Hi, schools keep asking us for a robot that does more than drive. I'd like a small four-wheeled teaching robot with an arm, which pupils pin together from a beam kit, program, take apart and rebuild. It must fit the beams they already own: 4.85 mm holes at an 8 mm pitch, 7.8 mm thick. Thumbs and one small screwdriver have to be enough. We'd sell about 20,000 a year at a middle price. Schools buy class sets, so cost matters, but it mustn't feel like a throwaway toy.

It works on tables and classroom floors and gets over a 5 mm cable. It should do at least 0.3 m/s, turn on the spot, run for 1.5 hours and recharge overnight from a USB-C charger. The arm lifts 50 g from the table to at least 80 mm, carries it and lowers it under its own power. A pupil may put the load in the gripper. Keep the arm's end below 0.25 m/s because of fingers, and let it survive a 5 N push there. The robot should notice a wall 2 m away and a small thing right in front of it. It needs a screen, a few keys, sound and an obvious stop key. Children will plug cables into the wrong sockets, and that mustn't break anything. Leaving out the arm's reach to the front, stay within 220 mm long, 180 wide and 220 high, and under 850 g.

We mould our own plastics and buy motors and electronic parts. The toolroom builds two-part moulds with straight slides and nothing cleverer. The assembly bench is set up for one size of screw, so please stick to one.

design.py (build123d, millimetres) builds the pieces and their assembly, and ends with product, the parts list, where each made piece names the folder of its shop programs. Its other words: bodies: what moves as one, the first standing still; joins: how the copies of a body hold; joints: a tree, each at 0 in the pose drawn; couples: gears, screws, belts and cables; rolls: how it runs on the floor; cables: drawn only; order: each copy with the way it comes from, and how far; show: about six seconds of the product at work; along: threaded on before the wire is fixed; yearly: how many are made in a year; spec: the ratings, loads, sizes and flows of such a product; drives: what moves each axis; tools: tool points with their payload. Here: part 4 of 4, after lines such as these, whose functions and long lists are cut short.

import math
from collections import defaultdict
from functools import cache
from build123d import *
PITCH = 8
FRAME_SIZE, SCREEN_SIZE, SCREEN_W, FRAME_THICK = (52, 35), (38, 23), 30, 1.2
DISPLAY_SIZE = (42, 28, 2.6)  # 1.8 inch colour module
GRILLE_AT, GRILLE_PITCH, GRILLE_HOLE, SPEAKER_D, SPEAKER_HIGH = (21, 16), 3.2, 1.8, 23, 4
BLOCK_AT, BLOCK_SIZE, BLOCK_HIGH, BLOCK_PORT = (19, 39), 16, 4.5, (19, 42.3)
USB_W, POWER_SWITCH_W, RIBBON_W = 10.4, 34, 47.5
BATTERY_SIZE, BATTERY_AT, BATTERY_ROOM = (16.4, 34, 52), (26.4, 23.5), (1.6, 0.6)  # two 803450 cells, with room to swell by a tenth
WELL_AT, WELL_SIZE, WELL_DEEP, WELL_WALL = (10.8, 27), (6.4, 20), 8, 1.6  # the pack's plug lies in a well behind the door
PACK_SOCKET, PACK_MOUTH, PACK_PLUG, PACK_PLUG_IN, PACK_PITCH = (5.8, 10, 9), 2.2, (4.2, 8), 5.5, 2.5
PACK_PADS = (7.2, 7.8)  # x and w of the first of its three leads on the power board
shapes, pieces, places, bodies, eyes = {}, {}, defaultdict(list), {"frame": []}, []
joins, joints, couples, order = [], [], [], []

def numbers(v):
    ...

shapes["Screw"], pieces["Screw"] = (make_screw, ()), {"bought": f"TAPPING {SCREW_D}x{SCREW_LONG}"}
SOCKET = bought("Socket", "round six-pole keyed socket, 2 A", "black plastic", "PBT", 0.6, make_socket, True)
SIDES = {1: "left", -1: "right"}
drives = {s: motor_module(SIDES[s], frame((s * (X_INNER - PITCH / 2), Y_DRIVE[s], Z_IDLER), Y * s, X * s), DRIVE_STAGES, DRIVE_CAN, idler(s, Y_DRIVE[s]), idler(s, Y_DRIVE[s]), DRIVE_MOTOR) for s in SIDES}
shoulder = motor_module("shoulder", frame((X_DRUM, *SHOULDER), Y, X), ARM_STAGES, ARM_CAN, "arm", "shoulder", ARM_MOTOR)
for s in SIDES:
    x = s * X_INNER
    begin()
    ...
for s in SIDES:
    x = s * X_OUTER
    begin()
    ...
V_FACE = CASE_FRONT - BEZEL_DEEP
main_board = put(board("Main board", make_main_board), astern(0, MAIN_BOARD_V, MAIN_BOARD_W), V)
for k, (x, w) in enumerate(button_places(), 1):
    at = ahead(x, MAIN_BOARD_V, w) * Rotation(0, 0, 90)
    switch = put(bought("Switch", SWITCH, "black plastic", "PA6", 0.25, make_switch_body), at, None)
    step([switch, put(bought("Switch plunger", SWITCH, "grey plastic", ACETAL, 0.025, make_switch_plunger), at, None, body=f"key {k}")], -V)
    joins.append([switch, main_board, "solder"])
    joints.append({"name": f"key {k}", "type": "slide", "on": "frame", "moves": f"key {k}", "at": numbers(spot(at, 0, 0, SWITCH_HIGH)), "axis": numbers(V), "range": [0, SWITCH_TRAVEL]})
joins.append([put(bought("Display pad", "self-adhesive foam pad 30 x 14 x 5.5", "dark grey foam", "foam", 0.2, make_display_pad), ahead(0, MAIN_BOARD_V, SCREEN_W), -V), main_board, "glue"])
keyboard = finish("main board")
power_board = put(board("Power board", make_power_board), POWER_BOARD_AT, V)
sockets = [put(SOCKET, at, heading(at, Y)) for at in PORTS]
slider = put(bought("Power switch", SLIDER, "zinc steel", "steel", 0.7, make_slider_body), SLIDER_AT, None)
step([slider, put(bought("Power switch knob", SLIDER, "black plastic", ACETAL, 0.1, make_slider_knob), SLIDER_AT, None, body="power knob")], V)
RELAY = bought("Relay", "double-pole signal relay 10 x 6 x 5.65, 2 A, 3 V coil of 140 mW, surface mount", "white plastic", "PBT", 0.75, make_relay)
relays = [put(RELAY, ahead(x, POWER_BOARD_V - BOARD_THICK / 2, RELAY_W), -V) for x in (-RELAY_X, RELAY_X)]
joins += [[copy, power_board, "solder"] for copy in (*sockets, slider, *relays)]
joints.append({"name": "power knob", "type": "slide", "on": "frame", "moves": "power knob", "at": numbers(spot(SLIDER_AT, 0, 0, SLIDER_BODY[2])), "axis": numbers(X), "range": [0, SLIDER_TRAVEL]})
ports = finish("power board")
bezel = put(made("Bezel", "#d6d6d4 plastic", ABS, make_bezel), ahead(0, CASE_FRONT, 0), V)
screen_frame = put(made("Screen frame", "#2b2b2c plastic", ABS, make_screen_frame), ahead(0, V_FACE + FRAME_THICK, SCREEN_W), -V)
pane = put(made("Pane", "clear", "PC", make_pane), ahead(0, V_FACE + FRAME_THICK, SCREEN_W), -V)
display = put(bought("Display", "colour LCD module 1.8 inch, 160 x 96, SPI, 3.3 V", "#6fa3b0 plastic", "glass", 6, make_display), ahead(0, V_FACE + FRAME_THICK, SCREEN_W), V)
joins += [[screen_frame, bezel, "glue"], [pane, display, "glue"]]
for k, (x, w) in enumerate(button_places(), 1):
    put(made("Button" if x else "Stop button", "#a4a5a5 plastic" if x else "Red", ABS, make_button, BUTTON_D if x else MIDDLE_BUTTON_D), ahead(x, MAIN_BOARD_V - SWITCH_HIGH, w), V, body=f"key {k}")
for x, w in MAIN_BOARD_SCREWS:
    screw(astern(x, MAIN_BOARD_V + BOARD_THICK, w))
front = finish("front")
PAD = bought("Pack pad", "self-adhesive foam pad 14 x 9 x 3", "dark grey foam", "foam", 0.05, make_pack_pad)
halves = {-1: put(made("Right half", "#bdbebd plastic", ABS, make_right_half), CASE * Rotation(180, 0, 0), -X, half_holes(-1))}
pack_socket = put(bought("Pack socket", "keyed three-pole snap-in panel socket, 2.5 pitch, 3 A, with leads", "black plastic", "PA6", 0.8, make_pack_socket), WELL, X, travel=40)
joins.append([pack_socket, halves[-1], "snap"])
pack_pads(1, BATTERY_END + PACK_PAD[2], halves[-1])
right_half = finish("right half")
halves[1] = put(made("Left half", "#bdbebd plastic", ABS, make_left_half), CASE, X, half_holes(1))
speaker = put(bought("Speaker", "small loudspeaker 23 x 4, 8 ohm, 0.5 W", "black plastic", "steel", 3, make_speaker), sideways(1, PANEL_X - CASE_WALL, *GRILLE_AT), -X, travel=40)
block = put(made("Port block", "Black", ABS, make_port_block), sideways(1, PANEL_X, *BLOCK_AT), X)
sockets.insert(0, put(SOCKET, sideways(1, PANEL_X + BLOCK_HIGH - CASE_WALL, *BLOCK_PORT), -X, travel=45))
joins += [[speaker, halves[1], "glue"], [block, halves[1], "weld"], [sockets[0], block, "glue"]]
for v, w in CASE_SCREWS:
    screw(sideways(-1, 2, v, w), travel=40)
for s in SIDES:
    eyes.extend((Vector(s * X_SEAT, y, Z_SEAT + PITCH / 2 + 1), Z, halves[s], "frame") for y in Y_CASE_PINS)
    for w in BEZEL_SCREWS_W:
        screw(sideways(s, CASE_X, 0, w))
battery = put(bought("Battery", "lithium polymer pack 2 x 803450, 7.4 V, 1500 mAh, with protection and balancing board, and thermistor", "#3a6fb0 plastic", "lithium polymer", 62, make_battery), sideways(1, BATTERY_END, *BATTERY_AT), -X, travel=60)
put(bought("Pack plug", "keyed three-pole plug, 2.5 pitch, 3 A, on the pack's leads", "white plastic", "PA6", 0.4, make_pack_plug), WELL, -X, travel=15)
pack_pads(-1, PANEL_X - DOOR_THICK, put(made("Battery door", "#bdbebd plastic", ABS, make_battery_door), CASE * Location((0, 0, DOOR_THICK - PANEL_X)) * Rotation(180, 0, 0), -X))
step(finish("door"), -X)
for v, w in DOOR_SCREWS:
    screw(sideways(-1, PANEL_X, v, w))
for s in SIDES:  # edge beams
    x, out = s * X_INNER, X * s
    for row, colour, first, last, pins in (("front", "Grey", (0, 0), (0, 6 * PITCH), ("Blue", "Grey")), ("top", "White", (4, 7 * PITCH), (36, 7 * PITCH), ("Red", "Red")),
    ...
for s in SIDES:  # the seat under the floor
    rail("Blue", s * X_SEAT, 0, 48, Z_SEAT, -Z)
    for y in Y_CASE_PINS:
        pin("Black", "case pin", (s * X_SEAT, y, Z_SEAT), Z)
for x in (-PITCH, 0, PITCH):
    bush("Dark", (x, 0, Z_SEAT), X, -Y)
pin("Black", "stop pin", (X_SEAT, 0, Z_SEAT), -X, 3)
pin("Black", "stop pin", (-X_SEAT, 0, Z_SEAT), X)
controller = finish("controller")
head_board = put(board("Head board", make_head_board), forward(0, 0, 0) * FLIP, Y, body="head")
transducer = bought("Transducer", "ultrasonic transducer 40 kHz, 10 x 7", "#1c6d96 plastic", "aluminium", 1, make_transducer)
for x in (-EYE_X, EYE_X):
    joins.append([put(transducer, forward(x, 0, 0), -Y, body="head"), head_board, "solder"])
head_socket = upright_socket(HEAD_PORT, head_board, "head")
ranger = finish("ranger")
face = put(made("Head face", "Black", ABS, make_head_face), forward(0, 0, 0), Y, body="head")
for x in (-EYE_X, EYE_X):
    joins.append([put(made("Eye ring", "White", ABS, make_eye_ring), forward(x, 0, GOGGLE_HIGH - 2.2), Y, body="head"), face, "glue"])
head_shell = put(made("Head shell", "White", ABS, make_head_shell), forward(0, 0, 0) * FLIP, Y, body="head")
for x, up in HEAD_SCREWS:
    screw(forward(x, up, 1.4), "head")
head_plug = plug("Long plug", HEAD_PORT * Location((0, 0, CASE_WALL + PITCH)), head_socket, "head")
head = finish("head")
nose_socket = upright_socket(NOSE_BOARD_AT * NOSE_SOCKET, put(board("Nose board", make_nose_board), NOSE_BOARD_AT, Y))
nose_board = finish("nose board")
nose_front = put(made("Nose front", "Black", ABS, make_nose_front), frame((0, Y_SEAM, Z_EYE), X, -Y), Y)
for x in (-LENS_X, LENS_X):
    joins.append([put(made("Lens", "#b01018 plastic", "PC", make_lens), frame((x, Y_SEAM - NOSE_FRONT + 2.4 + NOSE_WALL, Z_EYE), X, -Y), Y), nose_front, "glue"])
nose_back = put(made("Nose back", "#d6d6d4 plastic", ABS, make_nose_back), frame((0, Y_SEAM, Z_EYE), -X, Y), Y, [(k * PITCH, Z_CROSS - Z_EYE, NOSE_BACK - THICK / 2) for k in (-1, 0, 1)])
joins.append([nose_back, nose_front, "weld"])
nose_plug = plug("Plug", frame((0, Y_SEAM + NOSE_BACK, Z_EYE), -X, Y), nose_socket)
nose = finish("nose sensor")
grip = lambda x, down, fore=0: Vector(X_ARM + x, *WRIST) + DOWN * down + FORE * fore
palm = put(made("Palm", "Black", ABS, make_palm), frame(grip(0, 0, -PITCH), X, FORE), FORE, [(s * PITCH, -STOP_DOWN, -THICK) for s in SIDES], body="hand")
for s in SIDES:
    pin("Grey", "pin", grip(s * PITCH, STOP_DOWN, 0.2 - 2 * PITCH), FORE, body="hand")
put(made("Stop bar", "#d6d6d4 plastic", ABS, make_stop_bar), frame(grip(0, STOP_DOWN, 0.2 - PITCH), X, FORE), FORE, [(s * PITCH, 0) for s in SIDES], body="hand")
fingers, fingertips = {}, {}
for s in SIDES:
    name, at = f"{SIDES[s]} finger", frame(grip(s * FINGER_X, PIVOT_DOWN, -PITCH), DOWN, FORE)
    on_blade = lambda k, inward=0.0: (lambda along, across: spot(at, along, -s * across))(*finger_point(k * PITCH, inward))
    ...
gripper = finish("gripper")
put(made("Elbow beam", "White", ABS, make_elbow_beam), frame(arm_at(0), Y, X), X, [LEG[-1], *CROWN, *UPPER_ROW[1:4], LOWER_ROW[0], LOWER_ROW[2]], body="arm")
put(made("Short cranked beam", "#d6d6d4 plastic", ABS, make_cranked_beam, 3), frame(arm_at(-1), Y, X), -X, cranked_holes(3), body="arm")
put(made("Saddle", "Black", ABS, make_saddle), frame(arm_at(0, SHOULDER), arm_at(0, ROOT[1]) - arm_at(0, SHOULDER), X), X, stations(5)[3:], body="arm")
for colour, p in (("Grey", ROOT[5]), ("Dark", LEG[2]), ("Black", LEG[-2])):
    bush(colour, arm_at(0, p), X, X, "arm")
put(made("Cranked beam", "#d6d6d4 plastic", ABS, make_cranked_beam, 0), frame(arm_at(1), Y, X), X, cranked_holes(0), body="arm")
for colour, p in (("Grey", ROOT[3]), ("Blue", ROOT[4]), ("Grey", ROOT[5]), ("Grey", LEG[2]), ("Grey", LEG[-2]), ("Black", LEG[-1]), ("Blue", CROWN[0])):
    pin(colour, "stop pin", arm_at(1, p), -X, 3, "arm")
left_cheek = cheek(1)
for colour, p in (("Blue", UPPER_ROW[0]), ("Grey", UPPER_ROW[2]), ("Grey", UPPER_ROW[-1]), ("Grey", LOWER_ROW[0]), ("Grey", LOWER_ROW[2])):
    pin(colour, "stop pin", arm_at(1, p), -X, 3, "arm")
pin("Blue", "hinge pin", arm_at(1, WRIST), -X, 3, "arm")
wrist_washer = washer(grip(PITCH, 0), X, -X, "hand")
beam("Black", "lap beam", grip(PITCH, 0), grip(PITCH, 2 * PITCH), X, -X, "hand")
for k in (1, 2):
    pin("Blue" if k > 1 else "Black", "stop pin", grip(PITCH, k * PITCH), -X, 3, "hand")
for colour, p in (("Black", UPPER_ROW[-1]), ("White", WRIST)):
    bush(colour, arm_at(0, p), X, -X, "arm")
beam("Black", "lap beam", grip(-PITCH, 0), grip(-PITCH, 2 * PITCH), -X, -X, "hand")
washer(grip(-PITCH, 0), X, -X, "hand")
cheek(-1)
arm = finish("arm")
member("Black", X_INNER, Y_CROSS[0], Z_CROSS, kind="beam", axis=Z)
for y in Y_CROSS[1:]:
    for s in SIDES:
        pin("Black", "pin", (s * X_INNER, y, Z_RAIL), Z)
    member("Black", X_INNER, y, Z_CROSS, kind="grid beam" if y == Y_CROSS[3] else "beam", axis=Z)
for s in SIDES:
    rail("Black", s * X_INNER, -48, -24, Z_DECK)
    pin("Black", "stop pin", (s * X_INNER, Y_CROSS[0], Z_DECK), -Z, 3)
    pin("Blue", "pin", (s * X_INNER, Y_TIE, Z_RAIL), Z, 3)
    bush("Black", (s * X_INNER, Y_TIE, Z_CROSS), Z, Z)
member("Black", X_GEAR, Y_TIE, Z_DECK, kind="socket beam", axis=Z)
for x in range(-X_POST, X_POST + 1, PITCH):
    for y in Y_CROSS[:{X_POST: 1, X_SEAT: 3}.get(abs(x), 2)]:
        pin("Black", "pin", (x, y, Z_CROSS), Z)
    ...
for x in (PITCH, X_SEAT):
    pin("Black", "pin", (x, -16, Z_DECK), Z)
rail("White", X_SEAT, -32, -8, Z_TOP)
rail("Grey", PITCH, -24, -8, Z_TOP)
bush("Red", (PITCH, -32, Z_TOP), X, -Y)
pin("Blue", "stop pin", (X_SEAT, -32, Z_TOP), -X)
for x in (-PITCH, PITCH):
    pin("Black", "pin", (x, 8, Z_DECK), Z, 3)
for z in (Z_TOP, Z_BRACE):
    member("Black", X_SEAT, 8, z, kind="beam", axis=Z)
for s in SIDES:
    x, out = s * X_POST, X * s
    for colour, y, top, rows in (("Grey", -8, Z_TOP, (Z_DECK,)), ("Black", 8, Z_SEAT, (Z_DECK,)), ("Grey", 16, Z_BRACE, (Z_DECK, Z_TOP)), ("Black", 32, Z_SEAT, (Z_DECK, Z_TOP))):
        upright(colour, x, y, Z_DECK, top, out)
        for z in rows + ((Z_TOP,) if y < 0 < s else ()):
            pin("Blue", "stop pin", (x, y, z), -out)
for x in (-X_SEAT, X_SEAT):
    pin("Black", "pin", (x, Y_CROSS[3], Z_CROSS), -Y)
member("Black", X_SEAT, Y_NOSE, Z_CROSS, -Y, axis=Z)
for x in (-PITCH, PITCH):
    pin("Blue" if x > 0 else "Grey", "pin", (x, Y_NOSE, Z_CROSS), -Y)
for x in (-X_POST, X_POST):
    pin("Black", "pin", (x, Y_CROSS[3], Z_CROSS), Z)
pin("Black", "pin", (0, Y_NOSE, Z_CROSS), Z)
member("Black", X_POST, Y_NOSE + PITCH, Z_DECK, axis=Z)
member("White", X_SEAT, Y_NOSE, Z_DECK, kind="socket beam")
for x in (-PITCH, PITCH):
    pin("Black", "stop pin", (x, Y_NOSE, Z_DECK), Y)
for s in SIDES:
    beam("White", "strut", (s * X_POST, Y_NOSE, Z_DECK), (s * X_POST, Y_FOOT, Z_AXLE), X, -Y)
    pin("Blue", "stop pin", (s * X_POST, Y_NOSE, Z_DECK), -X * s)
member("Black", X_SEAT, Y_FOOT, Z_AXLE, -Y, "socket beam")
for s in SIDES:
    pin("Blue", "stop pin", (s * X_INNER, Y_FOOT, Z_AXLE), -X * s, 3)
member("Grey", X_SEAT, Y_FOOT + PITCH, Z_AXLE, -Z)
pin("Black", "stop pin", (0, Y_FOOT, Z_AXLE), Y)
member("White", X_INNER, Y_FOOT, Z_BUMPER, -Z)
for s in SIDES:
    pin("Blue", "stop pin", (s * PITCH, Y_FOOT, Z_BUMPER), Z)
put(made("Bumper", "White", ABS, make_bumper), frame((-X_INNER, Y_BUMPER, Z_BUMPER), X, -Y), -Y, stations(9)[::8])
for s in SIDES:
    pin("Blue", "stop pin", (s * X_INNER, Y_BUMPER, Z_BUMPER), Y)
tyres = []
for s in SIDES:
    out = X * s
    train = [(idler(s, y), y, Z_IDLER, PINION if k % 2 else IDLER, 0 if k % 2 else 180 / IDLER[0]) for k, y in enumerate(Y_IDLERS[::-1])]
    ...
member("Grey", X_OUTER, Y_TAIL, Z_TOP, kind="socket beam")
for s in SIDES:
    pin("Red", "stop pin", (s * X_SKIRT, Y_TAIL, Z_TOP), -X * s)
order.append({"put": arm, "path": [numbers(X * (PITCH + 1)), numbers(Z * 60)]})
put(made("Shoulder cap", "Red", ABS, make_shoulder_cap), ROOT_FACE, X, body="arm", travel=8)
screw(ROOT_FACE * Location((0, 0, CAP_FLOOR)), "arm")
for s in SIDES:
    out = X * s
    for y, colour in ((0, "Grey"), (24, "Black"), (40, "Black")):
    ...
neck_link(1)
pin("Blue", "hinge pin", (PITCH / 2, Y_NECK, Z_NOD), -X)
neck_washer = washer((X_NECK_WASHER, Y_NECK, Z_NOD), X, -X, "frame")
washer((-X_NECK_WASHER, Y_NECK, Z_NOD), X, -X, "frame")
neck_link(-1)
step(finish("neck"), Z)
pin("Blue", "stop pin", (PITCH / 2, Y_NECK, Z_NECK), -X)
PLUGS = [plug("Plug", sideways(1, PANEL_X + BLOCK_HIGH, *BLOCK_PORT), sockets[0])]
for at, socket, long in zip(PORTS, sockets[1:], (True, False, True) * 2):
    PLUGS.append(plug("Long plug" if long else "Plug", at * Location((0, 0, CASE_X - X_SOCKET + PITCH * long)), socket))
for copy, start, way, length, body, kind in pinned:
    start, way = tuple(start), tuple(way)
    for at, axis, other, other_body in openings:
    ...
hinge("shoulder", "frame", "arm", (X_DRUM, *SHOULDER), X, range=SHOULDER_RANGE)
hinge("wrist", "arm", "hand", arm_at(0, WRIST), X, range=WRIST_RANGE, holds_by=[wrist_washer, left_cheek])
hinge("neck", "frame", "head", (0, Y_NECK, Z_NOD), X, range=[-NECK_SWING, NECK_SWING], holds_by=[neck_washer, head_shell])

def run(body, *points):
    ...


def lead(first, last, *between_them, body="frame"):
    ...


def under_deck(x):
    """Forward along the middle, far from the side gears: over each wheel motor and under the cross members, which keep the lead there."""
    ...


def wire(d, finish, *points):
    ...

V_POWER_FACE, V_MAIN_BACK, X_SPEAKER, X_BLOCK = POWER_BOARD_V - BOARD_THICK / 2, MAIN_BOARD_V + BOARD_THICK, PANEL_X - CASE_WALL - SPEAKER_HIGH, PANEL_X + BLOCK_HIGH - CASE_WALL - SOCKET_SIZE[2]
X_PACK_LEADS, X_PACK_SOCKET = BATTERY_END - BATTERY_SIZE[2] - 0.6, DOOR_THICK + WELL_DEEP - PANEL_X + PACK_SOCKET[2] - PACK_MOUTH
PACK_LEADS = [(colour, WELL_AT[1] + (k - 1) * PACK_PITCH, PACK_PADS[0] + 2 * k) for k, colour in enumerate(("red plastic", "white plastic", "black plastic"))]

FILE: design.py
cables = [
    lead(PLUGS[0], PLUGS[2], run("frame", (64.5, 25.5, 125.5), (66.5, 35.5, 110), (59.5, 44.5, 99), (50, 51, 94.5))),
    lead(PLUGS[1], drives[-1]["plug"], run("frame", (60.5, 46.5, 104), (61, 49, 87), (49, 56.5, 73), (36, 57.5, 67), (23, 56, 63.5), (12, 52, 60.5), (6, 44, 58.3)), under_deck(5),
         run("frame", (4.3, -42, 38.5), (2.4, -51.6, 34.4), (5.3, -58.7, 34), (12.4, -61.6, 34), (19.5, -58.7, 34))),
    lead(PLUGS[3], head_plug, run("frame", (58.5, 57, 129), (62.5, 59.5, 116.5), (49.5, 62.5, 104), (28, 66, 105.5), (8, 69, 113), (-3, 70.5, 130), (-1.5, 69, 148), (9, 64, 162.5)),
         run("head", (15.5, 49.5, 176)), body="head"),
    lead(PLUGS[4], drives[1]["plug"], run("frame", (-60, 48, 111), (-58, 51, 88.5), (-44, 52, 75), (-31, 53.5, 67), (-25, 56.5, 57), (-22.8, 61, 44), (-22.4, 58.6, 37))),
    lead(PLUGS[5], nose_plug, run("frame", (-52.5, 57.5, 120), (-56, 60.5, 105), (-47, 62.5, 90), (-31, 62.5, 79), (-16, 59, 69.5), (-6, 52, 62), (-1, 43.5, 58.3)), under_deck(0), run("frame", (0, -40.5, 41.6))),
    lead(PLUGS[6], shoulder["plug"], run("frame", (-63, 55, 128), (-67, 46, 102), (-68, 32, 78), (-67, 10, 59), (-63, -16, 52.5), (-68, -32, 55), (-78, -38, 64), (-81.5, -39.5, 74.5), (-78.5, -39.5, 82))),
    # Inside the controller: the boards' 24-way lead and the display's, each drawn as one strand, the pack's leads to its plug and on from its socket, and the speaker's two
    wire(1, "grey plastic", (0, V_MAIN_BACK + 6, RIBBON_W), (0, 22, RIBBON_W + 2), (0, V_POWER_FACE - 6, RIBBON_W)),
    wire(0.5, "#c8862a plastic", (-18, V_FACE + FRAME_THICK + DISPLAY_SIZE[2], 32), (-21.5, -6.5, 32), (-23.5, -2, 32), (-22.5, 3, 32), (-19, 4, 32), (-17, V_MAIN_BACK + 4.2, 32)),
    *[wire(1.1, colour, *[(X_PACK_LEADS, v, w) for v in (BATTERY_AT[0] - 3, BATTERY_AT[0] - 8, WELL_AT[0] + PACK_PLUG[0] / 2 + 0.5)]) for colour, w, _ in PACK_LEADS],
    *[wire(1.1, colour, (X_PACK_SOCKET, WELL_AT[0], w), (x - 19, WELL_AT[0], w - 1), (x - 6, WELL_AT[0], w - 10), (x, 11, 7), (x, 17, 2.4), (x, 32, 2.6), (x, 38.5, 3.6), (x, 43, PACK_PADS[1] - 0.8), (x, V_POWER_FACE, PACK_PADS[1])) for colour, w, x in PACK_LEADS],
    *[wire(0.8, colour, (X_BLOCK, BLOCK_PORT[0] + v, BLOCK_PORT[1]), (26, BLOCK_PORT[0] + v, 38), (26, GRILLE_AT[0] + v, 29), (26.5, GRILLE_AT[0] + v, 22), (X_SPEAKER, GRILLE_AT[0] + v, GRILLE_AT[1] + 2)) for v, colour in ((-1.5, "red plastic"), (1.5, "black plastic"))],
]


def copies(piece):
    make, sizes = shapes[piece]
    return [at * make(*sizes) for at in places[piece]]


if __name__ == "__main__":
    assembly = Compound(children=[
        *copies("Arm encoder board"),  # Arm encoder board
        *copies("Arm gear case"),  # Arm gear case
        *copies("Arm motor cup"),  # Arm motor cup
        *copies("Arm motor plate"),  # Arm motor plate
        *copies("Battery door"),  # Battery door
        *copies("Black beam 2"),  # Black beam 2
        *copies("Dark beam 2"),  # Dark beam 2
        *copies("Grey beam 2"),  # Grey beam 2
        *copies("White beam 2"),  # White beam 2
        *copies("Grey beam 3"),  # Grey beam 3
        *copies("Black beam 4"),  # Black beam 4
        *copies("Grey beam 4"),  # Grey beam 4
        *copies("White beam 4"),  # White beam 4
        *copies("Black beam 5"),  # Black beam 5
        *copies("Grey beam 5"),  # Grey beam 5
        *copies("White beam 5"),  # White beam 5
        *copies("Black beam 7"),  # Black beam 7
        *copies("Grey beam 7"),  # Grey beam 7
        *copies("Black beam 9"),  # Black beam 9
        *copies("Bezel"),  # Bezel
        *copies("Bumper"),  # Bumper
        *copies("Black bush"),  # Black bush
        *copies("Dark bush"),  # Dark bush
        *copies("Grey bush"),  # Grey bush
        *copies("Red bush"),  # Red bush
        *copies("White bush"),  # White bush
        *copies("Button"),  # Button
        *copies("Black case pin"),  # Black case pin
        *copies("Blue case pin"),  # Blue case pin
        *copies("Grey case pin"),  # Grey case pin
        *copies("Red case pin"),  # Red case pin
        *copies("Collar"),  # Collar
        *copies("Cranked beam"),  # Cranked beam
        *copies("Black drive axle"),  # Black drive axle
        *copies("Drive encoder board"),  # Drive encoder board
        *copies("Drive gear case"),  # Drive gear case
        *copies("Drive motor cup"),  # Drive motor cup
        *copies("Drive motor plate"),  # Drive motor plate
        *copies("Elbow beam"),  # Elbow beam
        *copies("Encoder spacer"),  # Encoder spacer
        *copies("Eye ring"),  # Eye ring
        *copies("Friction washer"),  # Friction washer
        *copies("Black grid beam 11"),  # Black grid beam 11
        *copies("Black grid beam 13"),  # Black grid beam 13
        *copies("White grid beam 13"),  # White grid beam 13
        *copies("Black grid beam 2"),  # Black grid beam 2
        *copies("Red grid beam 2"),  # Red grid beam 2
        *copies("White grid beam 2"),  # White grid beam 2
        *copies("Black grid beam 3"),  # Black grid beam 3
        *copies("Grey grid beam 3"),  # Grey grid beam 3
        *copies("White grid beam 3"),  # White grid beam 3
        *copies("Black grid beam 4"),  # Black grid beam 4
        *copies("White grid beam 4"),  # White grid beam 4
        *copies("Black grid beam 5"),  # Black grid beam 5
        *copies("Grey grid beam 5"),  # Grey grid beam 5
        *copies("White grid beam 5"),  # White grid beam 5
        *copies("Black grid beam 7"),  # Black grid beam 7
        *copies("Blue grid beam 7"),  # Blue grid beam 7
        *copies("Black grid beam 9"),  # Black grid beam 9
        *copies("White grid beam 9"),  # White grid beam 9
        *copies("Head board"),  # Head board
        *copies("Head face"),  # Head face
        *copies("Head shell"),  # Head shell
        *copies("Blue hinge pin"),  # Blue hinge pin
        *copies("Black idler axle"),  # Black idler axle
        *copies("Red idler axle"),  # Red idler axle
        *copies("Idler gear"),  # Idler gear
        *copies("Inner axle frame"),  # Inner axle frame
        *copies("Knuckle"),  # Knuckle
        *copies("Red knuckle axle"),  # Red knuckle axle
        *copies("Black lap beam 3"),  # Black lap beam 3
        *copies("Left finger"),  # Left finger
        *copies("Left forearm"),  # Left forearm
        *copies("Left half"),  # Left half
        *copies("Left neck link"),  # Left neck link
        *copies("Lens"),  # Lens
        *copies("Blue long hinge pin"),  # Blue long hinge pin
        *copies("Black long pin"),  # Black long pin
        *copies("Blue long pin"),  # Blue long pin
        *copies("Black long stop pin"),  # Black long stop pin
        *copies("Blue long stop pin"),  # Blue long stop pin
        *copies("Grey long stop pin"),  # Grey long stop pin
        *copies("Main board"),  # Main board
        *copies("Nose back"),  # Nose back
        *copies("Nose board"),  # Nose board
        *copies("Nose front"),  # Nose front
        *copies("Outer axle frame"),  # Outer axle frame
        *copies("Output carrier"),  # Output carrier
        *copies("Palm"),  # Palm
        *copies("Pane"),  # Pane
        *copies("Black pin"),  # Black pin
        *copies("Blue pin"),  # Blue pin
        *copies("Grey pin"),  # Grey pin
        *copies("Pinion"),  # Pinion
        *copies("Planet"),  # Planet
        *copies("Port block"),  # Port block
        *copies("Power board"),  # Power board
        *copies("Right finger"),  # Right finger
        *copies("Right forearm"),  # Right forearm
        *copies("Right half"),  # Right half
        *copies("Right neck link"),  # Right neck link
        *copies("Rim"),  # Rim
        *copies("Ring gear"),  # Ring gear
        *copies("Saddle"),  # Saddle
        *copies("Screen frame"),  # Screen frame
        *copies("Short cranked beam"),  # Short cranked beam
        *copies("Black short hinge pin"),  # Black short hinge pin
        *copies("Blue short stop pin"),  # Blue short stop pin
        *copies("Red short stop pin"),  # Red short stop pin
        *copies("Shoulder cap"),  # Shoulder cap
        *copies("Shoulder carrier"),  # Shoulder carrier
        *copies("Black socket beam 11"),  # Black socket beam 11
        *copies("Grey socket beam 13"),  # Grey socket beam 13
        *copies("Black socket beam 5"),  # Black socket beam 5
        *copies("White socket beam 5"),  # White socket beam 5
        *copies("Steel planet"),  # Steel planet
        *copies("Steel sun carrier"),  # Steel sun carrier
        *copies("Stop bar"),  # Stop bar
        *copies("Stop button"),  # Stop button
        *copies("Black stop pin"),  # Black stop pin
        *copies("Blue stop pin"),  # Blue stop pin
        *copies("Grey stop pin"),  # Grey stop pin
        *copies("Red stop pin"),  # Red stop pin
        *copies("Red strut 3"),  # Red strut 3
        *copies("White strut 6"),  # White strut 6
        *copies("Sun carrier"),  # Sun carrier
        *copies("Tyre"),  # Tyre
        *copies("Black wheel axle"),  # Black wheel axle
        *copies("Wheel gear"),  # Wheel gear
        *copies("Arm motor"),  # Arm motor
        *copies("Arm motor rotor"),  # Arm motor rotor
        *copies("Battery"),  # Battery
        *copies("Display"),  # Display
        *copies("Display pad"),  # Display pad
        *copies("Drive motor"),  # Drive motor
        *copies("Drive motor rotor"),  # Drive motor rotor
        *copies("Encoder magnet"),  # Encoder magnet
        *copies("Long plug"),  # Long plug
        *copies("Pack pad"),  # Pack pad
        *copies("Pack plug"),  # Pack plug
        *copies("Pack socket"),  # Pack socket
        *copies("Plug"),  # Plug
        *copies("Power switch"),  # Power switch
        *copies("Power switch knob"),  # Power switch knob
        *copies("Relay"),  # Relay
        *copies("Screw"),  # Screw
        *copies("Short plug"),  # Short plug
        *copies("Socket"),  # Socket
        *copies("Speaker"),  # Speaker
        *copies("Switch"),  # Switch
        *copies("Switch plunger"),  # Switch plunger
        *copies("Transducer"),  # Transducer
        *copies("Upright socket"),  # Upright socket
    ])

product = {
    "name": "Four-wheeled beam-kit robot with arm",
    "yearly": 20000,
    "pieces": pieces,
    "bodies": bodies,
    "joins": joins,
    "joints": joints,
    "couples": couples,
    "rolls": {"along": [0, -1, 0], "wheels": tyres},
    # Wheels: 10.6 mN m/A at 0.57 A running and at the limit of 1.25 A, less 0.07 A idle, through 36 x 14 / 12 at 67%; 152 rpm at 7.4 V, 173 on a full pack.
    # Shoulder: 11 mN m/A at 0.11 A running, less 0.02 A idle, through 216 at 70%; its winding limits it to 0.43 N m, and the controller keeps it under 60 degrees a second and within 47 degrees forward.
    "drives": [{"joint": f"{SIDES[s]} wheel", "by": drives[s]["motor"], "rated": 0.15, "peak": 0.35, "speed": 910} for s in SIDES]
    + [{"joint": "shoulder", "by": shoulder["motor"], "rated": 0.15, "peak": 0.35, "speed": 60}],
    # The load lies between the two fingertips, which hold it by the friction of their hinges.
    "tools": [{"on": fingertips[1], "at": numbers(grip(0, 56, -PITCH)), "payload_kg": 0.05}],
    "cables": cables,
    "order": order,
    "show": [{"move": {"left finger": 25, "right finger": 25, "wrist": -20, "neck": 15}, "seconds": 0.7}, {"move": {"left finger": 0, "right finger": 0}, "seconds": 0.5},
             {"move": {"shoulder": -15}, "seconds": 0.6}, {"move": {"roll": 150}, "seconds": 1.5}, {"move": {"shoulder": 45}, "seconds": 1.4}, {"move": {"roll": 0, "shoulder": 0}, "seconds": 1.6}],
    "spec": {"grams": 760, "volts": 7.4, "watts": 6.4, "run_hours": 1.5, "loads": [{"joint": "shoulder", "newton_metres": 0.43}, *[{"joint": f"{side} wheel", "newton_metres": 0.35} for side in SIDES.values()]]},
}
